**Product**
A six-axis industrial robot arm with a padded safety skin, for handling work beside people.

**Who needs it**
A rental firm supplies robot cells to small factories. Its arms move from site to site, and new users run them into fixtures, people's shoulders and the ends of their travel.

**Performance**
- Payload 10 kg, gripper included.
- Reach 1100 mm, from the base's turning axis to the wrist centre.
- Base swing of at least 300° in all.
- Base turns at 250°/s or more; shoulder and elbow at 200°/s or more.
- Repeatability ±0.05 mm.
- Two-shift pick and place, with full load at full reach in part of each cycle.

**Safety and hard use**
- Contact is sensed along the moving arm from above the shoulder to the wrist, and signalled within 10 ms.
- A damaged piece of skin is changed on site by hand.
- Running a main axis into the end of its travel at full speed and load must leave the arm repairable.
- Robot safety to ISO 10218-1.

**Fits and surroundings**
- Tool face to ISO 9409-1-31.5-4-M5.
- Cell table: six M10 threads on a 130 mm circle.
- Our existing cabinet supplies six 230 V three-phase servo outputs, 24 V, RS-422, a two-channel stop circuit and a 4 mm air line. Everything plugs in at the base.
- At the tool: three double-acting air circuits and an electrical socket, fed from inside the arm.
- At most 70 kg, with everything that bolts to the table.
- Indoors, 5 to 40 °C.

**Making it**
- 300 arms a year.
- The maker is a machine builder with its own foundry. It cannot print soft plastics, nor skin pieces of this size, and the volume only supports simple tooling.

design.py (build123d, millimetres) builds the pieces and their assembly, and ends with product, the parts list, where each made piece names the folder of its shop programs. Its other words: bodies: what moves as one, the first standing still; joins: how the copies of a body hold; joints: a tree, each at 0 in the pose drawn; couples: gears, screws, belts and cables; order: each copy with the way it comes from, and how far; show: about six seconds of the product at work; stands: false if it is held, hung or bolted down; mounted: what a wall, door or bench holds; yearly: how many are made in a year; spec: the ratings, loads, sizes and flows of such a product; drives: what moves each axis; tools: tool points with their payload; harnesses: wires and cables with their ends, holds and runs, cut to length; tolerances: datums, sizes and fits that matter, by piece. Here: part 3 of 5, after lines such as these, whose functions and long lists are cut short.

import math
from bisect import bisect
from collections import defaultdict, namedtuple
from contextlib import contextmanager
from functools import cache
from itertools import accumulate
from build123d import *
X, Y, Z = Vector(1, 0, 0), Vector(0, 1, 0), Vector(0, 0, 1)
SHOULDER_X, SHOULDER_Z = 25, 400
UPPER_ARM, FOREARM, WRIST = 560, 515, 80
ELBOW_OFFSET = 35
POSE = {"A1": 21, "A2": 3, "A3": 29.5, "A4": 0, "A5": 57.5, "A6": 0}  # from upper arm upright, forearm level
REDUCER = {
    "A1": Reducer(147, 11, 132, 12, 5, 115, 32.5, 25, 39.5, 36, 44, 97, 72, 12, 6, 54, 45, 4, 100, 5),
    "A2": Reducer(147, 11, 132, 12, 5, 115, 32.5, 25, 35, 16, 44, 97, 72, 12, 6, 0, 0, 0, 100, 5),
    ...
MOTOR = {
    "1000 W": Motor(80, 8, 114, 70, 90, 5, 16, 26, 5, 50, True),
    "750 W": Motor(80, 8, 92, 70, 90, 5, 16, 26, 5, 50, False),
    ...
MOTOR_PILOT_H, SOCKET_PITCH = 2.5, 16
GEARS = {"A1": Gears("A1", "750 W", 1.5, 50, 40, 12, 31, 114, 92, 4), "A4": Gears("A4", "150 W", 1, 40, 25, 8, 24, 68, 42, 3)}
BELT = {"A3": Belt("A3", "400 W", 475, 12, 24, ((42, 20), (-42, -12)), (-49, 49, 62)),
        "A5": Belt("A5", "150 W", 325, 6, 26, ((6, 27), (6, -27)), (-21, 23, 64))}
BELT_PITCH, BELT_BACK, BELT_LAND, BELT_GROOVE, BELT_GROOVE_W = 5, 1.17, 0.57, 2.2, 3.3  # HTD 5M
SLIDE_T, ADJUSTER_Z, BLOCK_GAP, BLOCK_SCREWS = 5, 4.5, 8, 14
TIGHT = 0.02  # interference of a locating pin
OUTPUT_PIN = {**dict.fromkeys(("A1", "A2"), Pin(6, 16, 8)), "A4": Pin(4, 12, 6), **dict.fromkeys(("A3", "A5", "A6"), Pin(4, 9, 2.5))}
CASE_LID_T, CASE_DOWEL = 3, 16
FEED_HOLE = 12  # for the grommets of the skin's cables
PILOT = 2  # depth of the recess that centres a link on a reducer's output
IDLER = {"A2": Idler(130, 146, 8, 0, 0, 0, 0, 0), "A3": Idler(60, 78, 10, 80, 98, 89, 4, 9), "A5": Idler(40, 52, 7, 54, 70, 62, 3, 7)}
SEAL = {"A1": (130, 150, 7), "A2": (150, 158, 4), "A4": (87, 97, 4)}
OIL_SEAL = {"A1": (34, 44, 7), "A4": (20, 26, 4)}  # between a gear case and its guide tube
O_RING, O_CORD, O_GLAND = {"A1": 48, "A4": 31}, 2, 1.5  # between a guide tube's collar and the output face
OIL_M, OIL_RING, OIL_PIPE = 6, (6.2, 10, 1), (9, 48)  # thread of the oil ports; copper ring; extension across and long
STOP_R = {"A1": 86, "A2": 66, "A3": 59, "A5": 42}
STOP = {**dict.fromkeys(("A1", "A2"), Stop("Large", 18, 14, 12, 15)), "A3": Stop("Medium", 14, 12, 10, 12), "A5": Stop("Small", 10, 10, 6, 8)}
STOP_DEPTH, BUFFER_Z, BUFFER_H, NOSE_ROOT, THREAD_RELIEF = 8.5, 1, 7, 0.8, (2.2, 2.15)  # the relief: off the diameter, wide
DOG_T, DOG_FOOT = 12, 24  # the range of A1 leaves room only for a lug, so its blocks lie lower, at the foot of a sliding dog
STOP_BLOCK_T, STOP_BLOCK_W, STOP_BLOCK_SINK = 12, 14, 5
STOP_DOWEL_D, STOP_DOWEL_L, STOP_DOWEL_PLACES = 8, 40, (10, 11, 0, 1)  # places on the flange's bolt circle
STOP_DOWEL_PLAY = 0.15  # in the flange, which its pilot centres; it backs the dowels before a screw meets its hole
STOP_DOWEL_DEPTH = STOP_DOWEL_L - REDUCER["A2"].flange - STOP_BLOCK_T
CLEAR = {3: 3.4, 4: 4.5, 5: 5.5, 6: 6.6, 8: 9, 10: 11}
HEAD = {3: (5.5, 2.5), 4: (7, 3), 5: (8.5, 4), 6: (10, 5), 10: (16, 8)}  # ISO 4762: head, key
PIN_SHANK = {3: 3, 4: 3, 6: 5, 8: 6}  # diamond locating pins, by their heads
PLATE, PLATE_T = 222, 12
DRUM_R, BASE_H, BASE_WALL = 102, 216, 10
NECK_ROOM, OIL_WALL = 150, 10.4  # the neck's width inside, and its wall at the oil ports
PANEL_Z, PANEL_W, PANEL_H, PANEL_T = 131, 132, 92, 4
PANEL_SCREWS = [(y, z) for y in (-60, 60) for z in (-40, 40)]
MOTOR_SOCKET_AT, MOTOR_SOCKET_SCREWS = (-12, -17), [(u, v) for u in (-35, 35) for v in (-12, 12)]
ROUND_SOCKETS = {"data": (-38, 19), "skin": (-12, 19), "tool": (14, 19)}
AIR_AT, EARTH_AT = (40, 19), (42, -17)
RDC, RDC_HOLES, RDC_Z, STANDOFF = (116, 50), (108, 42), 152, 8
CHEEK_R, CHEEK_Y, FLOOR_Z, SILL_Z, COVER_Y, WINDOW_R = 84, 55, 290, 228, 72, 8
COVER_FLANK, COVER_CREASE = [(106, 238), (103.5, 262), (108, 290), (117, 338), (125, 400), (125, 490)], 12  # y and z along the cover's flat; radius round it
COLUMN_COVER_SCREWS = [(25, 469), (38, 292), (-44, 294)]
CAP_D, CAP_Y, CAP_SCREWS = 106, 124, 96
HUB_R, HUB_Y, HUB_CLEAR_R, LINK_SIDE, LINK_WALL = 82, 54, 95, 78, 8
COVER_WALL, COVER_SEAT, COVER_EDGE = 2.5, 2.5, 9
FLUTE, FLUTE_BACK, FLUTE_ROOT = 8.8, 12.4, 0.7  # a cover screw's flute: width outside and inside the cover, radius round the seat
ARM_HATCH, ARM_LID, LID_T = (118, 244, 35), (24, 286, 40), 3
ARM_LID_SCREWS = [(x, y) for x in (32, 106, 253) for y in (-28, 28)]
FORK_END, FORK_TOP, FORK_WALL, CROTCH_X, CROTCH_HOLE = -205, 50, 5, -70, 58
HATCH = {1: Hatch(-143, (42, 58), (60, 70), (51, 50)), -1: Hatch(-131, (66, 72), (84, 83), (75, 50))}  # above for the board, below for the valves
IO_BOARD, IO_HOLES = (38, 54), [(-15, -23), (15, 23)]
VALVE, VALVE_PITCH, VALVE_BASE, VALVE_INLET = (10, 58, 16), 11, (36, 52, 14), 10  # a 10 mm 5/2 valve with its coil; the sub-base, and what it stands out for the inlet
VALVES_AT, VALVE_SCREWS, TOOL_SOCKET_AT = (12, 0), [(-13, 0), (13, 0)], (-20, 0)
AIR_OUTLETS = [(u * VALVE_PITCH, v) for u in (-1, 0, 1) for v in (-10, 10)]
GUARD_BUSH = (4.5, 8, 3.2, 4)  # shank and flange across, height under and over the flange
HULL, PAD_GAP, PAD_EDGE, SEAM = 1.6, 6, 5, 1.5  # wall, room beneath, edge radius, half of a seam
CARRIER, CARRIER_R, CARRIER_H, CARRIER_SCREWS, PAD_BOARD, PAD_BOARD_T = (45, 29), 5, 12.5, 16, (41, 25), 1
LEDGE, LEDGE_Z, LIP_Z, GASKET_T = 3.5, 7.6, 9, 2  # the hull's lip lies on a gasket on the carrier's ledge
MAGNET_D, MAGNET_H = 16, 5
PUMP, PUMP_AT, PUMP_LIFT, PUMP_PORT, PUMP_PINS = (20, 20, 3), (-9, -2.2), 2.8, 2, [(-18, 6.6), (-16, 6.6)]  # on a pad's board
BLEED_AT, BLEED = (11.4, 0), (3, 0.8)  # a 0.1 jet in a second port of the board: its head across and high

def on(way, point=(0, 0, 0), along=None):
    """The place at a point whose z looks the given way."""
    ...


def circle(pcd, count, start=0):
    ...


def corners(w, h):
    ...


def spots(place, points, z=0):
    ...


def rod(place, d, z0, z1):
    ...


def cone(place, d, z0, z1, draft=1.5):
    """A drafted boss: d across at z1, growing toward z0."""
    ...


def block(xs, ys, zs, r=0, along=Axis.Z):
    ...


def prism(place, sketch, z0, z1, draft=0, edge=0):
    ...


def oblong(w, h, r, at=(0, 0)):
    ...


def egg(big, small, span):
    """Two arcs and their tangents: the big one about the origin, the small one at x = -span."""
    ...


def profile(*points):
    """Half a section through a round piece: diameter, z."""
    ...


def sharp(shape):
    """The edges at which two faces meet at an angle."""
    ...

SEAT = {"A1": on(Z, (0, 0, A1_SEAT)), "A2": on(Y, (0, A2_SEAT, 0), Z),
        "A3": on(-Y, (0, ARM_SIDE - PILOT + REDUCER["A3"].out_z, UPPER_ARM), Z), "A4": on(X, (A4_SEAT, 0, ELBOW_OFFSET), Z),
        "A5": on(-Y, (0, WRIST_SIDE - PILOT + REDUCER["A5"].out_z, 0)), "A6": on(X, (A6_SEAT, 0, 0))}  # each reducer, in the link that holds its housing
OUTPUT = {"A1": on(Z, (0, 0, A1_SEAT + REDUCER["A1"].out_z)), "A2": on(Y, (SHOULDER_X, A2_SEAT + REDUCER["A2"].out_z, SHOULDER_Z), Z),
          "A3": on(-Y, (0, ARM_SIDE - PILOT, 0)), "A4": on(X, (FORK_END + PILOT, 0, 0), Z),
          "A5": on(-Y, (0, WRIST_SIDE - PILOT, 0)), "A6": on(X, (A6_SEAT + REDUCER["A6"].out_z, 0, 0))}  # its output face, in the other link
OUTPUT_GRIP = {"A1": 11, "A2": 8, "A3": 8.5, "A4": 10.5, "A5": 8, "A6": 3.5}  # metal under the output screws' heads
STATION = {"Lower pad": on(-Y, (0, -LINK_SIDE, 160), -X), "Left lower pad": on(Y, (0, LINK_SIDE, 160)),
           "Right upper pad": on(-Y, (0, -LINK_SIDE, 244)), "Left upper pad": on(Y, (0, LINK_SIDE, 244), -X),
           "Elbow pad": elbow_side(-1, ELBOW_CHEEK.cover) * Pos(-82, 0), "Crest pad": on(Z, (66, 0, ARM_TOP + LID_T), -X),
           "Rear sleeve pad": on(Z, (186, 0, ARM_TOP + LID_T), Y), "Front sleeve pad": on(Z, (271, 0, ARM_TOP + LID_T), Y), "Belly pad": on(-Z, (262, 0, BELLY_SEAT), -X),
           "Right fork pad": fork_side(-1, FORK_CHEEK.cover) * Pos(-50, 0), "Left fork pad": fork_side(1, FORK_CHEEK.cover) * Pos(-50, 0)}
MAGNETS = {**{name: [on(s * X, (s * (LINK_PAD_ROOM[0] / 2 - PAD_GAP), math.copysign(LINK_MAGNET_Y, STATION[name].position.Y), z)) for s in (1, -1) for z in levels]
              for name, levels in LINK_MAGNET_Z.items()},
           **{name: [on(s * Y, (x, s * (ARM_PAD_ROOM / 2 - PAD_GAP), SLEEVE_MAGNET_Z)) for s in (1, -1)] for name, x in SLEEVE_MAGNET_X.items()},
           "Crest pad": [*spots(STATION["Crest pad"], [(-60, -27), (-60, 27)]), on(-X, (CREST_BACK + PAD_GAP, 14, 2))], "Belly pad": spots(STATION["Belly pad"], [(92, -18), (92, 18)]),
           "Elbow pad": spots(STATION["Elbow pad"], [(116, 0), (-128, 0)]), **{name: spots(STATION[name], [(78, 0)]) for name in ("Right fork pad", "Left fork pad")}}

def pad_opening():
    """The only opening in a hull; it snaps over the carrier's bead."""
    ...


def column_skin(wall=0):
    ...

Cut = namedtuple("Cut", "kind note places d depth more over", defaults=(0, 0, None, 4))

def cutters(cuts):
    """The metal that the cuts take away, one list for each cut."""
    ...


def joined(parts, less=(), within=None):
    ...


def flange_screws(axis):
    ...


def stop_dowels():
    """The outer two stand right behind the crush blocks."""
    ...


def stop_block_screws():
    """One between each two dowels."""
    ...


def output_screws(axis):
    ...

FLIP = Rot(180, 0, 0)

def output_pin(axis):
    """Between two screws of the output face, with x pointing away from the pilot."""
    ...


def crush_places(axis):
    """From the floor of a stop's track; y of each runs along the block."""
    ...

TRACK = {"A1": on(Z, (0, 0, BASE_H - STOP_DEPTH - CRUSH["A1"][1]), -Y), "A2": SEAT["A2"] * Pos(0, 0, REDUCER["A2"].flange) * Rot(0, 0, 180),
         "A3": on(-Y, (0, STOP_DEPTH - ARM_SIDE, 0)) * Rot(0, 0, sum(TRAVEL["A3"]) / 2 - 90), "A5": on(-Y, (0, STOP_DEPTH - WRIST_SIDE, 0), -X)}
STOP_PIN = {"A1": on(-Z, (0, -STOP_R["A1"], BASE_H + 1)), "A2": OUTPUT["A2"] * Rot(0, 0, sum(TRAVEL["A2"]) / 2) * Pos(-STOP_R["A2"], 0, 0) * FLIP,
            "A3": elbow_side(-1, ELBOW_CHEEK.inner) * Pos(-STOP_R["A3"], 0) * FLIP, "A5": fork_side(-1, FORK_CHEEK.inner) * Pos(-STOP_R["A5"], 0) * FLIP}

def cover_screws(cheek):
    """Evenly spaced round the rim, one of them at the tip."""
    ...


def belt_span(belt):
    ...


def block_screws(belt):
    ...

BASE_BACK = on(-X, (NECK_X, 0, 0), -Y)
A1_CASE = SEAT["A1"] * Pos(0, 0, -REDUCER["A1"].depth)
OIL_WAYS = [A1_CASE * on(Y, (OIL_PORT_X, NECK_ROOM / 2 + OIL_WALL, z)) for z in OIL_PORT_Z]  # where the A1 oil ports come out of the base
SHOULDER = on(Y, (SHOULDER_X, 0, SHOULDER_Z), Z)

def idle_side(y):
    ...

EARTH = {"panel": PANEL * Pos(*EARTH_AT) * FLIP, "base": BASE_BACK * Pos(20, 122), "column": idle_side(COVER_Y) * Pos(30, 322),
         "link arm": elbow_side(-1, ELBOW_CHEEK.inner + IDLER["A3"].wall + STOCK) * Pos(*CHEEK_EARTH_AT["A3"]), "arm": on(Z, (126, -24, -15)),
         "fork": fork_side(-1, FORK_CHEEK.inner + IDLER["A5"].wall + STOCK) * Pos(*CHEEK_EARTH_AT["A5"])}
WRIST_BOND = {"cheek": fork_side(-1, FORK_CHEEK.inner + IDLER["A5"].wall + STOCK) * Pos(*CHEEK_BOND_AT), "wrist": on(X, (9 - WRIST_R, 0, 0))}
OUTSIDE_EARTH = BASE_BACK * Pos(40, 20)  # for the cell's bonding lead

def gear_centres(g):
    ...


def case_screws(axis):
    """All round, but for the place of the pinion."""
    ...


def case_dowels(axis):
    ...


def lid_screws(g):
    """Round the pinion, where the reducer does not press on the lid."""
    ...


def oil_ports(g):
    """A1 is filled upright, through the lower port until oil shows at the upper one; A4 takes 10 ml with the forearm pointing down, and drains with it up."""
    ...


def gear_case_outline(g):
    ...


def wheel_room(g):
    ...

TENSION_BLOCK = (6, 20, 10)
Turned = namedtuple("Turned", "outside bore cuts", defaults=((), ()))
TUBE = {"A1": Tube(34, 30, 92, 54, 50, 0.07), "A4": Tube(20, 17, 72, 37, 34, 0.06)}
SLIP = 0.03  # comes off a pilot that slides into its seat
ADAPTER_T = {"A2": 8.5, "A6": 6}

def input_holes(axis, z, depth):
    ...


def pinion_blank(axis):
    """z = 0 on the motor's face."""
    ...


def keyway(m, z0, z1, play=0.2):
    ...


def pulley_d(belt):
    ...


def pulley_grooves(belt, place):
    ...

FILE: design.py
def input_pulley(axis):
    """z = 0 on the reducer's input end, with a pilot in its bore."""
    belt, r = BELT[axis], REDUCER[axis]
    low = -belt.width - 2
    return Turned([(pulley_d(belt), low), (pulley_d(belt), 0), (r.bore - SLIP, 0), (r.bore - SLIP, 5.5), (r.bore - 1, 6)],
                  [(r.in_pcd + 6.5, low), (r.in_pcd + 6.5, -4), (r.bore - 5, -4), (r.bore - 5, 6)], [*input_holes(axis, -4, 5), pulley_grooves(belt, on(-Z, (0, 0, low)))])


# ================================================================ sheet pieces
Flat = namedtuple("Flat", "outline t holes taps", defaults=((),))  # holes and taps: diameter, points


def flat_sketch(flat):
    with BuildSketch() as sketch:
        add(flat.outline)
        for d, points in flat.holes:
            with Locations(*points):
                Circle(d / 2, mode=Mode.SUBTRACT)
    return sketch.sketch


def sheet(flat):
    with BuildPart() as plate:
        extrude(flat_sketch(flat), amount=flat.t, dir=Z)
        for d, points in flat.taps:
            with Locations(*points):
                Hole(d / 2)
    return plate.part


def motor_slide(axis):
    belt = BELT[axis]
    m, (x0, x1, wide) = MOTOR[belt.motor], belt.plate
    with BuildSketch() as outline:
        add(oblong(x1 - x0, wide, 5, ((x0 + x1) / 2, 0)))
        with Locations(*belt.clamps):
            SlotCenterToCenter(4, CLEAR[4], mode=Mode.SUBTRACT)
    return Flat(outline.sketch, SLIDE_T, [(m.pilot + 0.3, [(0, 0)])], [(m.m, circle(m.pcd, 4, 45))])


def connector_panel():
    with BuildSketch() as outline:
        add(oblong(PANEL_W, PANEL_H, 7))
        add(oblong(59, 27, 2, MOTOR_SOCKET_AT), mode=Mode.SUBTRACT)
    screws = [(MOTOR_SOCKET_AT[0] + u, MOTOR_SOCKET_AT[1] + v) for u, v in MOTOR_SOCKET_SCREWS]
    return Flat(outline.sketch, PANEL_T, [(CLEAR[4], PANEL_SCREWS)], [(3, screws), (16, list(ROUND_SOCKETS.values())), (12, [AIR_AT]), (4, [EARTH_AT])])


def gear_case_lid(axis):
    """Shuts the oil bath where the pinion stands beside the reducer."""
    g = GEARS[axis]
    return Flat(gear_case_outline(g), CASE_LID_T, [(wheel_room(g), [(0, 0)]), (CLEAR[REDUCER[axis].back_m], case_screws(axis)), (CLEAR[3], case_dowels(axis)), (CLEAR[g.lid_m], lid_screws(g))])


ARM_LID_FEED = (128, 0)

def lid_carrier_screws():
    carriers = [p for name in ("Crest pad", "Rear sleeve pad", "Front sleeve pad") for p in spots(STATION[name], circle(CARRIER_SCREWS, 2))]
    return [tuple(p.position)[:2] for p in carriers + MAGNETS["Crest pad"][:2]]


def arm_lid():
    x0, x1, half = ARM_LID
    return Flat(oblong(x1 - x0, 2 * half, 8, ((x0 + x1) / 2, 0)), LID_T, [(CLEAR[4], ARM_LID_SCREWS), (FEED_HOLE, [ARM_LID_FEED])], [(3, lid_carrier_screws())])


def valve_lid():
    under_the_block = [(d, [(VALVES_AT[0] + u, VALVES_AT[1] + v) for u, v in points]) for d, points in ((CLEAR[3], VALVE_SCREWS), (8, AIR_OUTLETS), (CLEAR[5], [(0, 0)]))]
    return Flat(oblong(*HATCH[-1].lid, 5), LID_T, [(CLEAR[4], corners(*HATCH[-1].screws)), *under_the_block, (16.4, [TOOL_SOCKET_AT])])


def board_lid():
    return Flat(oblong(*HATCH[1].lid, 5), LID_T, [(CLEAR[4], corners(*HATCH[1].screws))], [(3, IO_HOLES)])


# Screw; from the screw to the leg's outside; height; where its screws lie along the foot: it is clamped under one, or tapped for two
Bracket = namedtuple("Bracket", "m reach leg slot t w screws", defaults=(False, 2.5, 11, (0,)))
BRACKET = {"Base bracket": Bracket(5, 30, 62), "Column bracket": Bracket(6, 12, 44, True), "Shoulder bracket": Bracket(5, 11, 70), "Elbow bracket": Bracket(4, 10, 34, True),
           "Arm bracket": Bracket(5, 9.5, 24, True, 2, 10), "Forearm bracket": Bracket(3, 11, 50, True, screws=(0, -8)), "Fork bracket": Bracket(4, 13, 28), "Wrist bracket": Bracket(3, 7, 33, t=1.5, w=8),
           "Cheek bracket": Bracket(4, 9, 21, True, 1.5)}
TIE_Z = 5


def bracket_blank(b, length):
    """The strip from its round heel on, with its plain hole."""
    with BuildSketch() as strip:
        with Locations((b.screws[-1], 0)):
            Circle(b.w / 2)
            Rectangle(length - b.screws[-1], b.w, align=(Align.MIN, Align.CENTER))
        if len(b.screws) == 1:
            Circle(CLEAR[b.m] / 2, mode=Mode.SUBTRACT)
    return strip.sketch


def bracket_taps(b):
    return [Cut("tap", "screws", spots(Pos(), [(u, 0) for u in b.screws], b.t), b.m, b.t, "through")] * (len(b.screws) > 1)


def tie_notches(b):
    """From the tip of the leg."""
    with BuildSketch() as notches:
        with Locations(*([(-TIE_Z - 3, 0)] if b.slot else [(-TIE_Z, s * (b.w / 2 + 1)) for s in (-1, 1)])):
            Rectangle(4, 4)
    return notches.sketch


def make_bracket(name):
    """A steel angle; the harness is tied along the waist of its leg, or across it through a slot."""
    b = BRACKET[name]
    with BuildPart() as bracket:
        with BuildSketch(Plane.XZ) as side:
            Polygon((-20, 0), (b.reach, 0), (b.reach, b.leg), (b.reach - b.t, b.leg), (b.reach - b.t, b.t), (-20, b.t), align=None)
            fillet(side.vertices().sort_by_distance((b.reach, 0))[0], 2 * b.t)
            fillet(side.vertices().sort_by_distance((b.reach - b.t, b.t))[0], b.t)
        extrude(amount=b.w, both=True)
        extrude(bracket_blank(b, b.reach + 1), amount=b.leg, mode=Mode.INTERSECT)
        extrude(on(X, (b.reach, 0, b.leg), Z) * tie_notches(b), amount=3, both=True, mode=Mode.SUBTRACT)
        for taken in cutters(bracket_taps(b)):
            add(taken, mode=Mode.SUBTRACT)
    return bracket.part


def cover_foam(cheek):
    """Lies in a belt cover, between the pulleys, and damps the belt's noise."""
    return Flat(oblong(cheek.span / 5, cheek.small * 0.7, 3), 2, [])


# ================================================================ plastic covers and carriers
def column_cover_skin(wall=0):
    """The column's skin with a flat flank, falling by one degree away from the cover's rim for draft."""
    fall = math.tan(math.radians(1))
    with BuildPart() as skin:
        add(column_skin(wall).transform_geometry(Matrix([[1, 0, 0, 0], [0, 1, 0, 0], [0, fall, 1, fall * COVER_Y]])))
        with BuildSketch(Plane.YZ):
            with BuildLine():
                flank = Spline(*[(wall - y, z) for y, z in COVER_FLANK])
                Polyline(flank @ 1, (-150, (flank @ 1).Y), (-150, (flank @ 0).Y), flank @ 0)
            make_face()
        extrude(amount=150, both=True, mode=Mode.SUBTRACT)
        fillet(skin.faces().filter_by(GeomType.EXTRUSION).edges(), COVER_CREASE - wall)
    return skin.part


def column_cover_room():
    return joined([column_cover_skin(COVER_WALL + 0.5)], [cone(screw * FLIP, 12.5, -70, 5, 0.7) for screw in spots(idle_side(COVER_Y), COLUMN_COVER_SCREWS)])


def make_column_cover():
    screws = spots(idle_side(COVER_Y), COLUMN_COVER_SCREWS)
    with BuildPart() as cover:
        add(joined([column_cover_skin()], within=prism(idle_side(COVER_Y), oblong(300, 300, 5, (0, SILL_Z + 150.5)), 0, 80, 1)))
        add(column_cover_room(), mode=Mode.SUBTRACT)
        add([rod(screw, CLEAR[4], -1, 5) for screw in screws], mode=Mode.SUBTRACT)
        add([cone(screw * FLIP, 8.5, -70, -COVER_SEAT, 0.7) for screw in screws], mode=Mode.SUBTRACT)
    return cover.part


def make_shoulder_cap():
    with BuildPart() as cap:
        revolve(profile((88, 0), (CAP_D, 0), (CAP_D - 0.2, 2.8), (90, 3.2), (76, 6), (0, 6), (0, 3), (75, 3)), Axis.Z)
        with Locations(*[(u, v, 6) for u, v in circle(CAP_SCREWS, 2, 90)]):
            CounterBoreHole(CLEAR[4] / 2, 3.8, 6 - COVER_SEAT)
    return cap.part


def screw_wells(cheek, wide, z0):
    """The flutes in a cover's rim in which its screws lie."""
    with BuildPart() as flute:
        with BuildSketch(Pos(5, 0, z0)):
            SlotCenterToCenter(10, wide)
        extrude(amount=40, taper=-1)
        fillet(flute.edges().group_by(Axis.Z)[0], FLUTE_ROOT)
    outward = lambda x, y: math.degrees(math.atan2(y, x - min(max(x, -cheek.span), 0)))
    return [flute.solid().moved(Pos(x, y) * Rot(0, 0, outward(x, y))) for x, y in cover_screws(cheek)]


def cover_posts(cheek, pad, side):
    return [side(-1, cheek.face).inverse() * post for post in spots(STATION[pad], circle(CARRIER_SCREWS, 2)) + MAGNETS[pad]]


def cheek_cover_skin(cheek, wall=0, z0=0):
    with BuildPart() as skin:
        add(prism(Pos(), egg(cheek.big - wall, cheek.small - wall, cheek.span), z0, cheek.cover - cheek.face - wall))
        draft([face for face in skin.faces() if abs(face.normal_at().Z) < 0.5], Plane.XY.offset(z0), 1)
        fillet(skin.edges().group_by(Axis.Z)[-1], COVER_EDGE - wall)
    return skin.part


def cheek_cover_room(cheek, pad, side):
    with BuildPart() as room:
        add(cheek_cover_skin(cheek, COVER_WALL, -1))
        add(screw_wells(cheek, FLUTE_BACK, -2) + [cone(post * FLIP, 6.5, 0, 10) for post in cover_posts(cheek, pad, side)], mode=Mode.SUBTRACT)
        fillet([edge for edge in sharp(room.part) if edge.center().Z > 0], COVER_WALL / 2)
    return room.part


def make_cheek_cover(cheek, pad, side):
    """Belt cover on the left cheek, harness cover on the right; the skin's carrier and magnets screw to it. z = 0 on the cheek."""
    with BuildPart() as cover:
        add(cheek_cover_skin(cheek))
        add(screw_wells(cheek, FLUTE, COVER_SEAT), mode=Mode.SUBTRACT)
        fillet([edge for edge in sharp(cover.part) if edge.center().Z > 1], COVER_WALL / 2)
        add(cheek_cover_room(cheek, pad, side), mode=Mode.SUBTRACT)
        add([rod(screw, CLEAR[4], -1, 5) for screw in spots(Pos(), cover_screws(cheek))] + [rod(post, 2.3, -8.2, 1) for post in cover_posts(cheek, pad, side)], mode=Mode.SUBTRACT)
        add(rod(side(-1, cheek.face).inverse() * STATION[pad] * Pos(*COVER_FEED), FEED_HOLE, -8, 1), mode=Mode.SUBTRACT)
    return cover.part


COVER_FEED = (-58, 0)  # from the carrier


def make_crotch_plug():
    """Rubber cap in the hole through which the A4 output screws are driven."""
    with BuildPart() as plug:
        revolve(profile((0, 2), (CROTCH_HOLE + 4, 2), (CROTCH_HOLE + 6, 0), (CROTCH_HOLE + 1.4, 0), (CROTCH_HOLE + 1.2, -FORK_WALL - 0.1), (CROTCH_HOLE + 3, -FORK_WALL - 0.1),
                        (CROTCH_HOLE - 1.5, -FORK_WALL - 2.5), (CROTCH_HOLE - 5, -FORK_WALL - 2.5), (CROTCH_HOLE - 6, -1), (0, -1)), Axis.Z)
    return plug.part


CARRIER_FLOOR, BEAD, CATCH = 2.2, 0.8, LIP_Z + HULL


def carrier_well():
    posts = [cone(post, 2, 0, PAD_GAP) for post in spots(Pos(), corners(22, 13))]  # behind the board, where a blow through the pad meets it
    return joined([prism(Pos(), oblong(PAD_BOARD[0] + 0.4, PAD_BOARD[1] + 0.4, 3.2), PAD_GAP, CARRIER_H + 1, -1),
                   prism(Pos(), oblong(PAD_BOARD[0] - 2, PAD_BOARD[1] - 2, 3), CARRIER_FLOOR, CARRIER_H, -1)], carrier_windows() + posts)


def carrier_windows():
    return [prism(Pos(), oblong(10, 15, 1, (s * (PAD_BOARD[0] / 2 + 3), 0)), -1, PAD_GAP, 4) for s in (1, -1)]


def ledge_outline():
    return oblong(CARRIER[0] + 2 * LEDGE, CARRIER[1] + 2 * LEDGE, CARRIER_R + LEDGE)


def make_pad_carrier():
    """Holds a pad's board, which shuts the pad's air room; the hull snaps in between the bead and the ledge. The plugs leave under the ledge."""
    long, wide = CARRIER
    with BuildPart() as carrier:
        add(prism(Pos(0, 0, CATCH) * FLIP, oblong(long - 0.1, wide - 0.1, CARRIER_R), 0, CATCH, 0.6))
        add(prism(Pos(), ledge_outline(), PAD_GAP, LEDGE_Z))
        add(prism(Pos(), oblong(long + 2 * BEAD, wide + 2 * BEAD, CARRIER_R + BEAD), CATCH, CARRIER_H, 25))
        for room in (carrier_well(), *carrier_windows()):
            add(room, mode=Mode.SUBTRACT)
        with Locations(*circle(CARRIER_SCREWS, 2)):
            Hole(CLEAR[3] / 2)
    return carrier.part


def pad_gasket():
    """Closed-cell foam, squeezed by three tenths under the hull's lip."""
    with BuildSketch() as ring:
        add(ledge_outline())
        add(pad_opening(), mode=Mode.SUBTRACT)
    return Flat(ring.sketch, GASKET_T, [])


def make_cable_holder():
    """Black rubber holder for a tool's cable, stuck on a pad: foot, saddle and strap end."""
    with BuildPart() as holder:
        with BuildSketch():
            Ellipse(22, 14)
        extrude(amount=5)
        fillet(holder.edges().group_by(Axis.Z)[-1], 2.5)
        for s in (Y, -Y):
            add(prism(on(s, (0, 0, 9)), oblong(18, 14, 3), 0, 7, 1))
        add(block((-2.5, 2.5), (-1, 1), (14, 32)))
        add(rod(on(Y, (0, 0, 10)), 8, -10, 10), mode=Mode.SUBTRACT)
    return holder.part


def make_board(size, t, r, *holes):
    with BuildPart() as board:
        extrude(oblong(*size, r), amount=t)
        for d, points in holes:
            with Locations(*points):
                Hole(d / 2)
    return board.part


# ================================================================ bought parts
def make_reducer_housing(axis):
    r = REDUCER[axis]
    nose = [(r.body, r.flange), (r.body, r.out_z - 3.8), (r.body - 1.6, r.out_z - 3), (r.out_d + 0.9, r.out_z - 3)]
    with BuildPart() as housing:
        revolve(profile((r.shaft + 0.9, -r.depth), (r.body - 1.6, -r.depth), (r.body, 0.8 - r.depth), (r.body, 0), (r.od, 0), (r.od, r.flange),
                        *(nose if r.out_d < r.body else [(r.out_d + 0.9, r.flange)]), (r.out_d + 0.9, 2), (r.shaft + 0.9, 2)), Axis.Z)
        add([rod(p, r.m + 0.5, 0, r.flange) for p in spots(Pos(), flange_screws(axis))], mode=Mode.SUBTRACT)
        if axis == "A2":  # its flange is ordered with the holes of the stop block
            for d, points in ((r.m + 0.5, stop_block_screws()), (STOP_DOWEL_D + STOP_DOWEL_PLAY, stop_dowels())):
                add([rod(p, d, 0, r.flange) for p in spots(Pos(), points)], mode=Mode.SUBTRACT)
        for p in spots(Pos(0, 0, -r.depth), back_screws(axis)):
            add(rod(p, r.back_m, 0, 2 * r.back_m + 1), mode=Mode.SUBTRACT)
        if axis in GEARS:
            add([rod(p, 3, 0, CASE_DOWEL / 2) for p in spots(Pos(0, 0, -r.depth), case_dowels(axis))], mode=Mode.SUBTRACT)
        if axis in COAXIAL:
            add(rod(Pos(0, 0, -r.depth), MOTOR[COAXIAL[axis]].pilot + 8, 0, 2), mode=Mode.SUBTRACT)
    return housing.part


COAXIAL, HUB_WEB = {"A2": "1000 W", "A6": "100 W"}, 5


def back_screws(axis):
    return case_screws(axis) if axis in GEARS else circle(REDUCER[axis].back_pcd, 4) if axis in COAXIAL else []


def make_reducer_output(axis):
    r = REDUCER[axis]
    with BuildPart() as output:
        revolve(profile((r.shaft + 0.9, 2.3), (r.out_d, 2.3), (r.out_d, r.out_z - 0.5), (r.out_d - 1, r.out_z), (r.shaft + 0.9, r.out_z)), Axis.Z)
        with Locations(*[(u, v, r.out_z) for u, v in output_screws(axis)]):
            Hole(r.out_m / 2, 2 * r.out_m)
        d, _, head = OUTPUT_PIN[axis]
        add(rod(output_pin(axis), d, r.out_z - head - 0.3, r.out_z), mode=Mode.SUBTRACT)
    return output.part


def shaft_end(axis):
    return MOTOR[COAXIAL[axis]].shaft_l - REDUCER[axis].depth - ADAPTER_T[axis]


def make_reducer_input(axis):
    """The wave generator's shaft: hollow with a bolt circle, or keyed for a motor."""
    r = REDUCER[axis]
    with BuildPart() as shaft:
        add(rod(Pos(), r.shaft, -r.low, r.out_z - 1))
        if r.in_d:
            add(rod(Pos(), r.in_d, -r.low, -r.depth - 0.4))
            add([rod(p, r.in_m, 0, 5) for p in spots(Pos(0, 0, -r.low), circle(r.in_pcd, 6))], mode=Mode.SUBTRACT)
            Hole(r.bore / 2)
        else:
            m, end = MOTOR[COAXIAL[axis]], shaft_end(axis)
            add([rod(Pos(), r.bore, -r.low, end), keyway(m, -r.low, end), rod(Pos(), 2 * m.m, end + HUB_WEB, r.out_z + 1)], mode=Mode.SUBTRACT)
            Hole(CLEAR[m.m] / 2)
    return shaft.part


def motor_sockets(m):
    """Mouths of the power and the resolver socket, or of their flying leads."""
    if m.rear_sockets:
        return [on(-Z, (0, s * SOCKET_PITCH / 2, -m.length)) for s in (1, -1)]
    return [on(X, (m.frame / 2 + 2, 0, s * SOCKET_PITCH / 2 - 0.45 * m.length), Y) for s in (1, -1)]


def motor_tie_screw(m):
    """Between the sockets on a motor's side."""
    return on(X, (m.frame / 2 + 2, -2, -0.45 * m.length), Y)


def motor_levels(m):
    """Stator, brake and resolver, each from and to, behind the flange face."""
    return [(-b * m.length, -a * m.length) for a, b in ((0.14, 0.58), (0.6, 0.8), (0.83, 0.95))]


def make_motor_case(size):
    m = MOTOR[size]
    with BuildPart() as case:
        with BuildSketch():
            Rectangle(m.frame, m.frame)
            Circle(m.pcd / 2 + m.m + 0.5, mode=Mode.INTERSECT)
            with Locations(*circle(m.pcd, 4, 45)):
                Circle(CLEAR[m.m] / 2, mode=Mode.SUBTRACT)
        extrude(amount=-m.flange)
        add([rod(Pos(), m.frame - 2, -m.length, -1), rod(Pos(), m.pilot, -1, MOTOR_PILOT_H)])
        if not m.rear_sockets:
            add(block((0, m.frame / 2 + 2), (-7, 7), (-0.45 * m.length - 15, -0.45 * m.length + 15)))
            add(rod(motor_tie_screw(m), 3, -5, 0), mode=Mode.SUBTRACT)
        add(rod(Pos(), m.frame - 7, -0.96 * m.length, -0.13 * m.length), mode=Mode.SUBTRACT)
        add(rod(Pos(), m.shaft + 0.1, -0.2 * m.length, 5), mode=Mode.SUBTRACT)
    return case.part


def make_motor_insert(size, level):
    """The stator (0), the brake's magnet (1) or the resolver (2) in a motor's case."""
    m = MOTOR[size]
    with BuildPart() as ring:
        add(rod(Pos(), m.frame - 7, *motor_levels(m)[level]))
        Hole((m.rotor + 1, m.shaft + 6, m.shaft + 9)[level] / 2, m.length)
    return ring.part


def make_motor_rotor(size):
    m = MOTOR[size]
    with BuildPart() as rotor:
        add(rod(Pos(), m.shaft, -0.95 * m.length, m.shaft_l))
        for d, (z0, z1) in zip((m.rotor, m.shaft + 5, m.shaft + 8), motor_levels(m)):
            add(rod(Pos(), d, z0 + 1, z1 + 0.008 * m.length))
        add(keyway(m, m.shaft_l - 11, m.shaft_l - 1, 0))
        add(rod(Pos(0, 0, m.shaft_l), m.m, -2.5 * m.m, 0), mode=Mode.SUBTRACT)
    return rotor.part


def pulley_screw(axis):
    belt = BELT[axis]
    return on(Y, (0, MOTOR[belt.motor].shaft / 2 + 6, -belt.width / 2 - 4.75))


def make_motor_pulley(axis):
    """z = 0 in the middle of the belt."""
    belt = BELT[axis]
    m, half, d = MOTOR[belt.motor], belt.width / 2 + 1, pulley_d(belt)
    with BuildPart() as pulley:
        revolve(profile((m.shaft, -half - 6), (m.shaft + 12, -half - 6), (m.shaft + 12, -half - 1.5), (d + 5, -half - 1.5), (d + 5, -half), (d, -half), (d, half),
                        (d + 5, half), (d + 5, half + 1.5), (m.shaft, half + 1.5)), Axis.Z)
        add([*next(cutters([pulley_grooves(belt, Pos(0, 0, half))])), keyway(m, -20, 20), rod(pulley_screw(axis), 3, -7, 1)], mode=Mode.SUBTRACT)
    return pulley.part


def make_belt(axis):
    """Round the joint's pulley at the origin and the motor's at -x."""
    belt = BELT[axis]
    span, r = belt_span(belt), pulley_d(belt) / 2
    with BuildSketch() as line:
        with Locations((-span / 2, 0)):
            SlotCenterToCenter(span, 2 * (r + BELT_LAND))
    path, count = line.wire(), belt.length // BELT_PITCH
    first = path.param_at_point((r + BELT_LAND, 0, 0))
    with BuildPart() as loop:
        with BuildSketch():
            with Locations((-span / 2, 0)):
                SlotCenterToCenter(span, 2 * (r + BELT_LAND + BELT_BACK))
                SlotCenterToCenter(span, 2 * r, mode=Mode.SUBTRACT)
            points = [path @ ((first + k / count) % 1) for k in range(count)]
            with Locations(*[p + (Vector(min(max(p.X, -span), 0), 0) - p).normalized() * (BELT_LAND + 0.55) for p in points]):
                RegularPolygon(1.5, 8)
        extrude(amount=belt.width / 2, both=True)
    return loop.part


def make_ring(bore, od, width):
    with BuildPart() as ring:
        revolve(profile((bore, 0), (od, 0), (od, width), (bore, width)), Axis.Z)
    return ring.part


def make_diamond_pin(d, length, head=None):
    """The second of two locating pins: its head bears only across x, the line between them."""
    shank = length - (head or length / 2)
    with BuildPart() as pin:
        add(rod(Pos(), PIN_SHANK[d] + TIGHT, 0, shank))
        with BuildSketch(Plane.XY.offset(shank)):
            Circle((d - SLIP) / 2)
            Polygon((-0.36 * d, 0), (0, -0.7 * d), (0.36 * d, 0), (0, 0.7 * d), align=None, mode=Mode.INTERSECT)
        extrude(amount=length - shank)
    return pin.part


def make_hardened_dowel(d, length):
    """ISO 8734: the lead at z = 0 is pressed in, and the other end is rounded."""
    lead = 0.2 * d
    with BuildPart() as dowel:
        revolve(profile((0, 0), (d - 2 * lead * math.tan(math.radians(15)), 0), (d, lead), (d, length), (0, length)), Axis.Z)
        fillet(dowel.edges().filter_by(GeomType.CIRCLE).sort_by(Axis.Z)[-1], 0.08 * d)
    return dowel.part


def make_bearing_ring(axis, outer):
    i = IDLER[axis]
    mid, land = (i.bore + i.od) / 2, (i.od - i.bore) / 3
    skin, inner, race = (i.od, i.od - land, mid + 0.05) if outer else (i.bore, i.bore + land, mid - 0.05)
    edge, row = skin + (-1 if outer else 1), [(race, i.width / 2 + 1.2), (race + 2.4, i.width / 2), (race, i.width / 2 - 1.2)]
    with BuildPart() as ring:
        revolve(profile((edge, 0), (skin, 0.5), (skin, i.width - 0.5), (edge, i.width), (inner, i.width), (inner, i.width - 0.6), (race, i.width - 0.6), *row, (race, 0.6), (inner, 0.6), (inner, 0)), Axis.Z)
    return ring.part


def make_lip_seal(d, od, w):
    wall = min(2.4, (od - d) / 4)
    with BuildPart() as seal:
        revolve(profile((od + 0.3, 0), (od + 0.3, w), (d + 0.8 * wall, w), (d - 0.5, 0.3 * w), (d - 0.5, 0.1 * w), (d + wall, 0.1 * w), (d + 1.5 * wall, 0.7 * w),
                        (od - wall, 0.7 * w), (od - wall, 0)), Axis.Z)
    return seal.part


GROMMET = {"Wall grommet": (6, 2), "Lid grommet": (LID_T, 2.8), "Elbow grommet": (COVER_WALL, 2), "Fork grommet": (COVER_WALL, 2.8), "Blind plug": (COVER_WALL, 0),
           "Oil port grommet": (OIL_WALL, OIL_PIPE[0] - 0.2)}


def make_grommet(wall, bore):
    """Slit, so that it closes round a cable with its plug on; without a bore, a blind plug."""
    with BuildPart() as grommet:
        revolve(profile((bore, 1.2), (FEED_HOLE + 3, 1.2), (FEED_HOLE + 4, 0), (FEED_HOLE + 0.4, 0), (FEED_HOLE + 0.4, -wall), (FEED_HOLE + 1.6, -wall),
                        (FEED_HOLE - 0.4, -wall - 0.8), (bore, -wall - 0.8)), Axis.Z)
    return grommet.part


def make_pot_magnet():
    with BuildPart() as magnet:
        revolve(profile((CLEAR[3], 0), (MAGNET_D, 0), (MAGNET_D, MAGNET_H), (6.5, MAGNET_H), (6.5, CARRIER_FLOOR), (CLEAR[3], CARRIER_FLOOR)), Axis.Z)
    return magnet.part


def make_pad_pump():
    """z = 0 on the board. It stands on its two pins and its inlet, which is sealed into the board and draws the room's air."""
    inlet, top = Pos(*PUMP_AT), PUMP_LIFT + PUMP[2]
    with BuildPart() as pump:
        add(prism(inlet, oblong(*PUMP[:2], 3), PUMP_LIFT, top))
        add([rod(inlet, PUMP_PORT + 1.2, 0, top), rod(inlet, PUMP_PORT - 0.1, -1.5, 0), *(rod(pin, 0.5, -1.5, top) for pin in spots(Pos(), PUMP_PINS))])
        add(rod(inlet, 1, -2, top), mode=Mode.SUBTRACT)
    return pump.part


def make_pad_bleed():
    """z = 0 on the board. It lets out 8 cm3 a minute at the pad's 400 Pa, more than a warming of 1 K a minute swells the largest pad, and the pump makes up the rest.
    A touch is far too quick for it, and the fall of pressure while the pump rests proves both sensors."""
    with BuildPart() as jet:
        revolve(profile((0.5, -PAD_BOARD_T), (PUMP_PORT - 0.1, -PAD_BOARD_T), (PUMP_PORT - 0.1, 0), (BLEED[0], 0), BLEED, (0.5, BLEED[1])), Axis.Z)  # without its jewel
    return jet.part


def make_silencer():
    with BuildPart() as silencer:
        add([rod(Pos(), 5, -LID_T - 4, 0), rod(Pos(), 7, 0, 9)])
        with BuildSketch():
            RegularPolygon(4, 6, major_radius=False)
        extrude(amount=3)
        add(rod(Pos(), 2.5, -LID_T - 4, 7), mode=Mode.SUBTRACT)
    return silencer.part


def make_oil_plug():
    with BuildPart() as plug:
        add([rod(Pos(), OIL_M, -7, 0), rod(Pos(), OIL_RING[1], 0, 3)])
        with BuildSketch(Plane.XY.offset(3)):
            RegularPolygon(1.5, 6, major_radius=False)
        extrude(amount=-4, mode=Mode.SUBTRACT)
    return plug.part


def make_oil_port_extension():
    """It is tightened by two flats at its mouth."""
    d, length = OIL_PIPE
    with BuildPart() as pipe:
        revolve(profile((3, -7), (OIL_M, -7), (OIL_M, 0), (d, 0), (d, length), (OIL_M, length), (OIL_M, length - 8), (3, length - 9)), Axis.Z)
        add([block((-d, d), (4 * s, d * s), (length - 6, length)) for s in (1, -1)], mode=Mode.SUBTRACT)
    return pipe.part


def make_o_ring(bore):
    with BuildPart() as ring:
        Torus((bore + O_CORD) / 2, O_CORD / 2)
    return ring.part


def make_guard_bush():
    shank, flange, under, over = GUARD_BUSH
    with BuildPart() as bush:
        revolve(profile((3.2, 0), (shank, 0), (shank, under), (flange, under), (flange, over), (3.2, over)), Axis.Z)
    return bush.part


def make_screw(standard, m, length):
    with BuildPart() as screw:
        add(rod(Pos(), m, -length, 0))
        if standard == "ISO4017":
            with BuildSketch():
                RegularPolygon(3.5, 6, major_radius=False)
            extrude(amount=2.8)
        else:
            head, high, key = {"ISO4762": (HEAD.get(m, (0, 0))[0], m, HEAD.get(m, (0, 0))[1]), "ISO7380": (1.9 * m, 0.55 * m, 0.5 * m + 0.5),
                               "TAPPING": (5.5, 2.4, 2), "ISO4026": (0, 0, m / 2)}[standard]
            if head:
                add(rod(Pos(), head, 0, high))
                chamfer(screw.edges().group_by(Axis.Z)[-1], high * (0.1 if standard == "ISO4762" else 0.6))
            with BuildSketch(Plane.XY.offset(high)):
                RegularPolygon(key / 2, 6, major_radius=False)
            extrude(amount=-0.55 * (high or m), mode=Mode.SUBTRACT)
    return screw.part


def make_nut(m, flats, high):
    with BuildPart() as nut:
        with BuildSketch():
            RegularPolygon(flats / 2, 6, major_radius=False)
            Circle(m / 2, mode=Mode.SUBTRACT)
        extrude(amount=high)
    return nut.part


SOCKET_BACK = 10


def make_motor_socket():
    with BuildPart() as socket:
        add([prism(Pos(), oblong(78, 33, 4), 0, 4), prism(Pos(), oblong(58, 26, 3), -SOCKET_BACK, 24)])
        add(prism(Pos(), oblong(52, 20, 2), 10, 24), mode=Mode.SUBTRACT)
        with Locations(*MOTOR_SOCKET_SCREWS):
            Hole(CLEAR[3] / 2)
        with Locations((0, 0, 14)):
            with GridLocations(4, 5, 12, 3):
                Cylinder(0.8, 8)
    return socket.part


def make_round_socket(thread, nose, bore):
    """A panel socket or a bulkhead air fitting, screwed in up to its hexagon."""
    with BuildPart() as socket:
        add([rod(Pos(), thread, -SOCKET_BACK, 0), rod(Pos(), nose, 0, 13)])
        with BuildSketch():
            RegularPolygon(thread / 2 + 1, 6, major_radius=False)
        extrude(amount=4)
        add(rod(Pos(), bore, 5, 13), mode=Mode.SUBTRACT)
    return socket.part


VALVE_END = (VALVE[1] + VALVE_INLET) / 2


def make_valve_block():
    """z = 0 on the lid. The valves lie across the fork, with their coils beyond the sub-base."""
    (wide, long, high), base = VALVE, VALVE_BASE
    with BuildPart() as valves:
        add(block((-base[0] / 2, base[0] / 2), (-VALVE_END, base[1] - VALVE_END), (-base[2], 0), 1))
        add([block((u * VALVE_PITCH - wide / 2, u * VALVE_PITCH + wide / 2), (VALVE_END - long, VALVE_END), (-base[2] - high, -base[2]), 1) for u in (-1, 0, 1)])
        for outlet in spots(Pos(), AIR_OUTLETS):
            add(rod(outlet, 7.4, 0, 12))
            add(rod(outlet, 4, 2, 12), mode=Mode.SUBTRACT)
        add([rod(Pos(), 5, -6, 0), *(rod(p, 3, -7, 0) for p in spots(Pos(), VALVE_SCREWS))], mode=Mode.SUBTRACT)
    return valves.part


# ================================================================ assembly: every copy, its body, its joins and its step
FRAME = {"base": Location((0, 0, PLATE_T), (0, 0, -90))}
LINKS = ["base", "column", "link arm", "arm", "fork", "wrist", "flange"]
CHAIN = {"A1": ((0, 0, 0), Z), "A2": ((SHOULDER_X, 0, SHOULDER_Z), Y), "A3": ((0, 0, UPPER_ARM), Y),
         "A4": ((FOREARM, 0, ELBOW_OFFSET), X), "A5": ((0, 0, 0), Y), "A6": ((0, 0, 0), X)}
for parent, child, (name, (shift, about)) in zip(LINKS, LINKS[1:], CHAIN.items()):
    FRAME[child] = FRAME[parent] * Pos(*shift) * Rot(*(about * POSE[name]))
HOUSED = {"A1": ("base", "column"), "A2": ("link arm", "column"), "A3": ("link arm", "arm"), "A4": ("arm", "fork"), "A5": ("fork", "wrist"), "A6": ("wrist", "flange")}

PLACES, BODIES, JOINS, STEPS, COUPLES, MOTORS = defaultdict(list), {link: [] for link in LINKS}, [], [[]], [], {}


def point(link, *p):
    """A point of a link, in the product's frame."""
    return [round(v, 2) for v in (FRAME[link] * (p[0] if len(p) == 1 else Pos(*p))).position]


def heading(link, way):
    """A direction of a link, or the z of a place in it, in the product's frame."""
    return [round(v, 6) for v in (FRAME[link] * (way if isinstance(way, Location) else Plane((0, 0, 0), z_dir=way).location)).z_axis.direction]


def fit(piece, link, place=Pos(), moves_with=None):
    PLACES[piece].append(FRAME[link] * place)
    copy = f"{piece}-{len(PLACES[piece])}"
    BODIES.setdefault(moves_with or link, []).append(copy)
    return copy


def step(copies, link=None, way=None, travel=0, **words):
    STEPS[-1].append({"put": copies, **({"from": heading(link, way), "travel": travel} if travel else {}), **words})
    return copies


def put(piece, link, places=Pos(), travel=0, way=None, moves_with=None, join=None, **words):
    """Fits one copy, or several, in one step; they come from the z of their place."""
    places = places if isinstance(places, list) else [places]
    copies = step([fit(piece, link, p, moves_with) for p in places], link, way or places[0], travel, **words)
    JOINS.extend([copy, *join] for copy in copies if join)
    return copies[0]


def screw(m, length, link, places, moves_with=None, kind=None):
    """Whatever spins with a motor goes in with thread lock, set screws too."""
    kind = kind or ("Thread lock screw" if moves_with else "Cap screw")
    return put(f"{kind} M{m}x{length}", link, places, length + 1, moves_with=moves_with)


def pin_pair(size, link, places, travel, pressed_in):
    """A round pin and a diamond pin, turned toward it."""
    other = (places[1].inverse() * places[0]).position
    put(f"Dowel {size}", link, places[0], travel, join=[pressed_in, "press"])
    put(f"Diamond pin {size}", link, places[1] * Rot(0, 0, math.degrees(math.atan2(other.Y, other.X))), travel, join=[pressed_in, "press"])


@contextmanager
def group(name, link=None, way=None, travel=0, **words):
    STEPS.append([])
    yield
    steps = STEPS.pop()
    STEPS[-1].append({"group": name, "steps": steps})
    step([f"@{name}"], link, way, travel, **words)


HOLDS, GROMMETS, EARTH_SCREWS = {}, {}, {}


def put_bracket(name, link, place, travel=20, **words):
    HOLDS[name] = (link, put(name, link, place, travel, **words), place * Pos(BRACKET[name].reach, 0, BRACKET[name].leg - TIE_Z))


def screws_and_bracket(m, length, link, places, name=None, index=0, turn=0, longer=0, travel=20):
    """A pattern of screws; a harness bracket lies under one of them, which is longer."""
    if name:
        put_bracket(name, link, places[index] * Rot(0, 0, turn), travel)
        screw(m, length + longer, link, places[index] * Pos(0, 0, BRACKET[name].t))
    if rest := [p for k, p in enumerate(places) if not name or k != index]:
        screw(m, length, link, rest)


RATIO = {"A1": 80, "A2": 120, "A3": 120, "A4": 50, "A5": 80, "A6": 50}  # of the reducer alone

def reducer(axis):
    (link, other), r = HOUSED[axis], REDUCER[axis]
    spins = f"{axis} motor" if axis in COAXIAL else f"{axis} input"
    parts = step([fit(f"{axis} reducer housing", link, SEAT[axis]), fit(f"{axis} reducer output", other, OUTPUT[axis] * Pos(0, 0, -r.out_z)),
                  fit(f"{axis} reducer wave generator", link, SEAT[axis], spins)])
    SPINDLES[spins] = (link, SEAT[axis])
    sense = round(SEAT[axis].z_axis.direction.dot(CHAIN[axis][1])) * (1 if LINKS.index(other) > LINKS.index(link) else -1)
    COUPLES.append({"follows": spins, "drive": axis, "ratio": -sense * RATIO[axis], "between": [parts[2], parts[axis != "A2"]], "unit": True})
    return parts


SPINDLES = {}


def clocking_pins(pressed_in, *axes):
    """They are pressed into the link while it lies bare on the anvil, and slide into the outputs, so that no force goes through a reducer's bearing."""
    for axis in axes:
        d, length, head = OUTPUT_PIN[axis]
        put(f"Diamond pin {d}x{length}", HOUSED[axis][1], OUTPUT[axis] * output_pin(axis) * Pos(0, 0, length - head) * FLIP, 70, join=[pressed_in, "press"])


def motor(axis, size, place, turn=0, travel=0):
    link, spins = HOUSED[axis][0], f"{axis} motor"
    parts = [fit(f"Motor {size} {part}", link, place) for part in ("case", "stator", "brake", "resolver")] + [fit(f"Motor {size} rotor", link, place * Rot(0, 0, turn), spins)]
    step(parts, link, place * FLIP, travel)
    SPINDLES.setdefault(spins, (link, place))
    MOTORS[axis] = (link, size, place, parts)
    return parts[-1]


def motor_screws(size, place):
    return [p * FLIP for p in spots(place, circle(MOTOR[size].pcd, 4, 45), -MOTOR[size].flange)]


def from_behind(axis, points, z):
    return [p * FLIP for p in spots(SEAT[axis], points, z)]


def geared_reducer(axis, wheel_screw, flange_screw):
    (link, _), r, g = HOUSED[axis], REDUCER[axis], GEARS[axis]
    with group(f"{axis} reducer", link, SEAT[axis], 110):
        housing = reducer(axis)[0]
        pin_pair(f"3x{CASE_DOWEL}", link, from_behind(axis, case_dowels(axis), CASE_DOWEL / 2 - r.depth), 12, housing)
        put(f"{axis} wheel", link, SEAT[axis] * Pos(0, 0, -r.low), 15, SEAT[axis] * FLIP, f"{axis} input")
        screw(r.in_m, wheel_screw, link, from_behind(axis, circle(r.in_pcd, 6), PILOT - r.low - g.width), f"{axis} input")
    screw(r.m, flange_screw, link, spots(SEAT[axis], flange_screws(axis), r.flange))


def oil_fitting(piece, link, port, travel=12):
    """A plug or an extension, drawn down on a copper ring."""
    with group(f"{piece.lower()} {len(PLACES[piece]) + 1}", link, port, travel):
        put(piece, link, port * Pos(0, 0, OIL_RING[2]))
        put("Sealing ring", link, port, 10, port * FLIP)


def geared_motor(axis, motor_screw, *held, **way_in):
    """The spur stage runs in oil. Lid, case and motor are screwed down on liquid gasket, and the seal closes on the guide tube.
    There is no vent, as the case may lie any way up; its seals bear 50 kPa, and warming makes 14."""
    (link, _), r, g = HOUSED[axis], REDUCER[axis], GEARS[axis]
    m, spins, turn = MOTOR[g.motor], f"{axis} motor", 180 / g.pinion * (g.pinion % 2 == 0)
    place = SEAT[axis] * Pos(-gear_centres(g), 0, -r.depth - g.case_h) * Rot(0, 0, 180)
    with group(f"{axis} motor unit", link, **way_in):
        motor(axis, g.motor, place, turn)
        put(f"{axis} pinion", link, place * Rot(0, 0, turn), 30, moves_with=spins)
        screw(4, 6, link, place * Rot(0, 0, turn) * pinion_blank(axis).cuts[0].places[0], spins, "Set screw")
        with group(f"{axis} gear case", link, SEAT[axis], 40):
            case, under = put(f"{axis} gear case", link, SEAT[axis] * Pos(0, 0, -r.depth)), SEAT[axis] * Pos(0, 0, -r.depth - g.case_h) * FLIP
            put(f"{axis} oil seal", link, under * Pos(0, 0, -OIL_SEAL[axis][2]), 12, join=[case, "press"])
            if axis == "A4":
                oil_fitting("Oil plug", link, SEAT[axis] * Pos(0, 0, -r.depth) * oil_ports(g)[0])
        screws_and_bracket(m.m, motor_screw, link, motor_screws(g.motor, place), *held)
        put(f"{axis} gear case lid", link, SEAT[axis] * Pos(0, 0, -r.depth - CASE_LID_T), 10)
        screw(g.lid_m, 2 * g.lid_m + 2, link, spots(SEAT[axis], lid_screws(g), -r.depth))
    COUPLES.append({"follows": spins, "drive": f"{axis} input", "ratio": -g.wheel / g.pinion, "between": [f"{axis} pinion-1", f"{axis} wheel-1"]})


def sealed_tube(axis, casting):
    link, face = HOUSED[axis][1], OUTPUT[axis]
    with group(f"{axis} guide tube", link, face * FLIP, 30):
        put(f"{axis} guide tube", link, face, join=[casting, "press"])
        put(f"{axis} O-ring", link, face * Pos(0, 0, O_GLAND / 2), TUBE[axis].length + 5, face * FLIP)


def coaxial_drive(axis, adapter_screw, motor_screw, turn, *held):
    (link, _), r, size = HOUSED[axis], REDUCER[axis], COAXIAL[axis]
    face = -r.depth - ADAPTER_T[axis]
    place = SEAT[axis] * Pos(0, 0, face) * Rot(0, 0, turn)
    with group(f"{axis} drive", link, SEAT[axis], 150):
        reducer(axis)
        put(f"{axis} motor adapter", link, SEAT[axis] * Pos(0, 0, -r.depth), 12, SEAT[axis] * FLIP)
        screw(r.back_m, adapter_screw, link, from_behind(axis, back_screws(axis), face + r.back_m + 0.5), kind="Thread lock screw")
        motor(axis, size, place, -turn, 35)
        screws_and_bracket(MOTOR[size].m, motor_screw, link, motor_screws(size, place), *held)
        screw(MOTOR[size].m, motor_screw, link, SEAT[axis] * Pos(0, 0, shaft_end(axis) + HUB_WEB), f"{axis} motor")


def stop(axis, link):
    with group(f"{axis} stop", link, STOP_PIN[axis] * FLIP, 35):
        pin = put(f"{STOP[axis].name} stop pin", link, STOP_PIN[axis])  # with thread lock, which no join names
        put(f"{STOP[axis].name} stop buffer", link, STOP_PIN[axis] * Pos(0, 0, BUFFER_Z), 10, join=[pin, "glue"])


def crush_blocks(axis, link, floor):
    put(f"{axis} crush block", link, [TRACK[axis] * place for place in crush_places(axis)], 30, join=[floor, "glue"])


def earth_point(name, link):
    place = (EARTH | WRIST_BOND)[name]
    put("Earth lock washer", link, place, 10)
    EARTH_SCREWS[name] = (link, screw(4, 6, link, place * Pos(0, 0, 0.5), kind="Earth screw"), place)


def grommet(name, piece, link, place, wall):
    GROMMETS[name] = (link, put(piece, link, place, 12, join=[wall, "snap"]), place)


def belt_joint(axis, cheek, side, casting, flange_screw, output_screw, sleeve_screw, motor_screw, clamp_screw, *held):
    """Reducer and belt stage in the left cheek, support bearing and stop in the right."""
    (link, other), r, belt, idler = HOUSED[axis], REDUCER[axis], BELT[axis], IDLER[axis]
    with group(f"{axis} reducer", link, Y, 70):
        reducer(axis)
        pulley = put(f"{axis} input pulley", link, SEAT[axis] * Pos(0, 0, -r.low), 12, Y, f"{axis} input")
        screw(3, 8, link, from_behind(axis, circle(r.in_pcd, 6), -r.low - 4), f"{axis} input")
    screw(r.m, flange_screw, link, from_behind(axis, flange_screws(axis), 0))
    screws_and_bracket(r.out_m, output_screw, other, spots(OUTPUT[axis], output_screws(axis), OUTPUT_GRIP[axis]), *held)
    race = side(-1, cheek.inner - 1 - idler.width)
    rings = step([fit(f"{axis} bearing outer ring", link, race, other), fit(f"{axis} bearing inner ring", link, race)], link, -Y, 60)
    JOINS.append([rings[0], casting, "glue"])
    sleeve = side(-1, cheek.inner + idler.wall)
    put(f"{axis} bearing sleeve", link, sleeve, 60)
    screw(idler.m, sleeve_screw, link, spots(sleeve, circle(idler.pcd, 4, 45), 4))
    stop(axis, link)
    slide, turn = side(1, cheek.face) * Pos(-belt_span(belt), 0), 180 / belt.teeth
    place, level = slide * Rot(0, 0, 180), SEAT[axis].position.Y + r.low + belt.width / 2 + 1
    with group(f"{axis} motor unit", link, Y, 120):
        motor(axis, belt.motor, place, turn)
        hub = place * Pos(0, 0, level - cheek.face) * Rot(0, 0, turn)
        passes = pulley_d(belt) + 5 < MOTOR[belt.motor].pilot  # a pulley that passes the slide's hole goes on first, while its set screw is free
        for part in ("pulley", "slide") if passes else ("slide", "pulley"):
            if part == "slide":
                put(f"{axis} motor slide", link, slide, 30)
                screw(MOTOR[belt.motor].m, motor_screw, link, motor_screws(belt.motor, place))
            else:
                driver = put(f"{axis} motor pulley", link, hub, 30, moves_with=f"{axis} motor")
                screw(3, 6, link, hub * pulley_screw(axis), f"{axis} motor", "Set screw")
    step([fit(f"{axis} belt", link, side(1, level))], in_place="wound")  # an endless belt, slipped over both pulleys while the slide is slack
    COUPLES.append({"follows": f"{axis} motor", "drive": f"{axis} input", "between": [driver, pulley], "belt": f"{axis} belt-1"})
    edge = slide * on(X, (belt.plate[1], 0, ADJUSTER_Z))
    with group(f"{axis} tensioner", link, Y, 30):
        put("Tension block", link, slide * Pos(belt.plate[1] + BLOCK_GAP + TENSION_BLOCK[0] / 2, 0))
        with group(f"{axis} adjuster", link, edge, 22):
            put("Hexagon screw M4x20", link, edge * Pos(0, 0, 20))
            put("Nut M4", link, edge * Pos(0, 0, BLOCK_GAP + TENSION_BLOCK[0]), 20, edge * FLIP)
    screw(3, 16, link, spots(slide, block_screws(belt), TENSION_BLOCK[2]))
    screw(4, clamp_screw, link, spots(slide, belt.clamps, SLIDE_T))


def board_on_spacers(piece, link, place, holes, high, length):
    put(f"Spacer 3x{high}", link, spots(place, holes), 12)
    put(piece, link, place * Pos(0, 0, high), 20)
    screw(3, length, link, spots(place, holes, high + 1.6))


# base and A1, in a stand that leaves the underside open
put("Base", "base")
geared_reducer("A1", 14, 20)
geared_motor("A1", 16, "Base bracket", 1, -90, 4, way=-Z, travel=160)
screw(5, 40, "base", from_behind("A1", case_screws("A1"), -REDUCER["A1"].depth - GEARS["A1"].case_h))
for port, wall in zip(oil_ports(GEARS["A1"]), OIL_WAYS):
    oil_fitting("Oil port extension", "base", A1_CASE * port, 60)
    put("Oil port grommet", "base", wall, 25, join=["Base-1", "snap"])
    oil_fitting("Oil plug", "base", A1_CASE * port * Pos(0, 0, OIL_RING[2] + OIL_PIPE[1]))
put("A1 lip seal", "base", Pos(0, 0, BASE_H - 1 - SEAL["A1"][2]), 15, join=["Base-1", "press"])
crush_blocks("A1", "base", "Base-1")
put("A1 stop dog", "base", TRACK["A1"] * on(X, (-STOP_R["A1"] - DOG_T / 2, 0, 0)), 30, Z, join=["Base-1", "glue"])
put("Earth lock washer", "base", OUTSIDE_EARTH, 10)
screw(4, 6, "base", OUTSIDE_EARTH * Pos(0, 0, 0.5), kind="Earth screw")
earth_point("base", "base")
board_on_spacers("Resolver board", "base", BASE_BACK * Pos(0, RDC_Z), corners(*RDC_HOLES), STANDOFF, 16)
with group("column", "column", Z, 120):
    clocking_pins(put("Column", "column"), "A1", "A2")
    sealed_tube("A1", "Column-1")
    stop("A1", "column")
    stop("A2", "column")
    put("A2 lip seal", "column", SHOULDER * Pos(0, 0, CHEEK_Y + 1), 180, -Y, join=["Column-1", "press"])
screws_and_bracket(6, 20, "column", spots(OUTPUT["A1"], output_screws("A1"), OUTPUT_GRIP["A1"]), "Column bracket", 10, 180, 5, 90)

# link arm and A2
put("Shoulder filler", "column", Pos(0, 0, FLOOR_Z), 200, join=["Column-1", "glue"])
with group("link arm", "link arm", -Y, 180):
    put("Link arm", "link arm")
    put("Hardened dowel 8x40", "link arm", spots(SEAT["A2"], stop_dowels(), -STOP_DOWEL_DEPTH), 30, join=["Link arm-1", "press"])
    coaxial_drive("A2", 12, 16, 0, "Shoulder bracket", 0, 45, 2)  # at mid-travel the tie lies opposite the harness's way in
    screw(5, 20, "link arm", spots(SEAT["A2"], flange_screws("A2"), REDUCER["A2"].flange))
    put("A2 stop block", "link arm", SEAT["A2"] * Pos(0, 0, REDUCER["A2"].flange), 20)
    screw(5, 30, "link arm", spots(SEAT["A2"], stop_block_screws(), REDUCER["A2"].flange + STOP_BLOCK_T - STOP_BLOCK_SINK))
    crush_blocks("A2", "link arm", "A2 reducer housing-1")
    race = on(-Y, (0, IDLER["A2"].width - HUB_Y, 0))
    step([fit("A2 bearing outer ring", "link arm", race), fit("A2 bearing inner ring", "link arm", race, "column")], "link arm", -Y, 20)
    JOINS.append(["A2 bearing outer ring-1", "Link arm-1", "glue"])
screw(6, 16, "column", spots(OUTPUT["A2"], output_screws("A2"), OUTPUT_GRIP["A2"]))
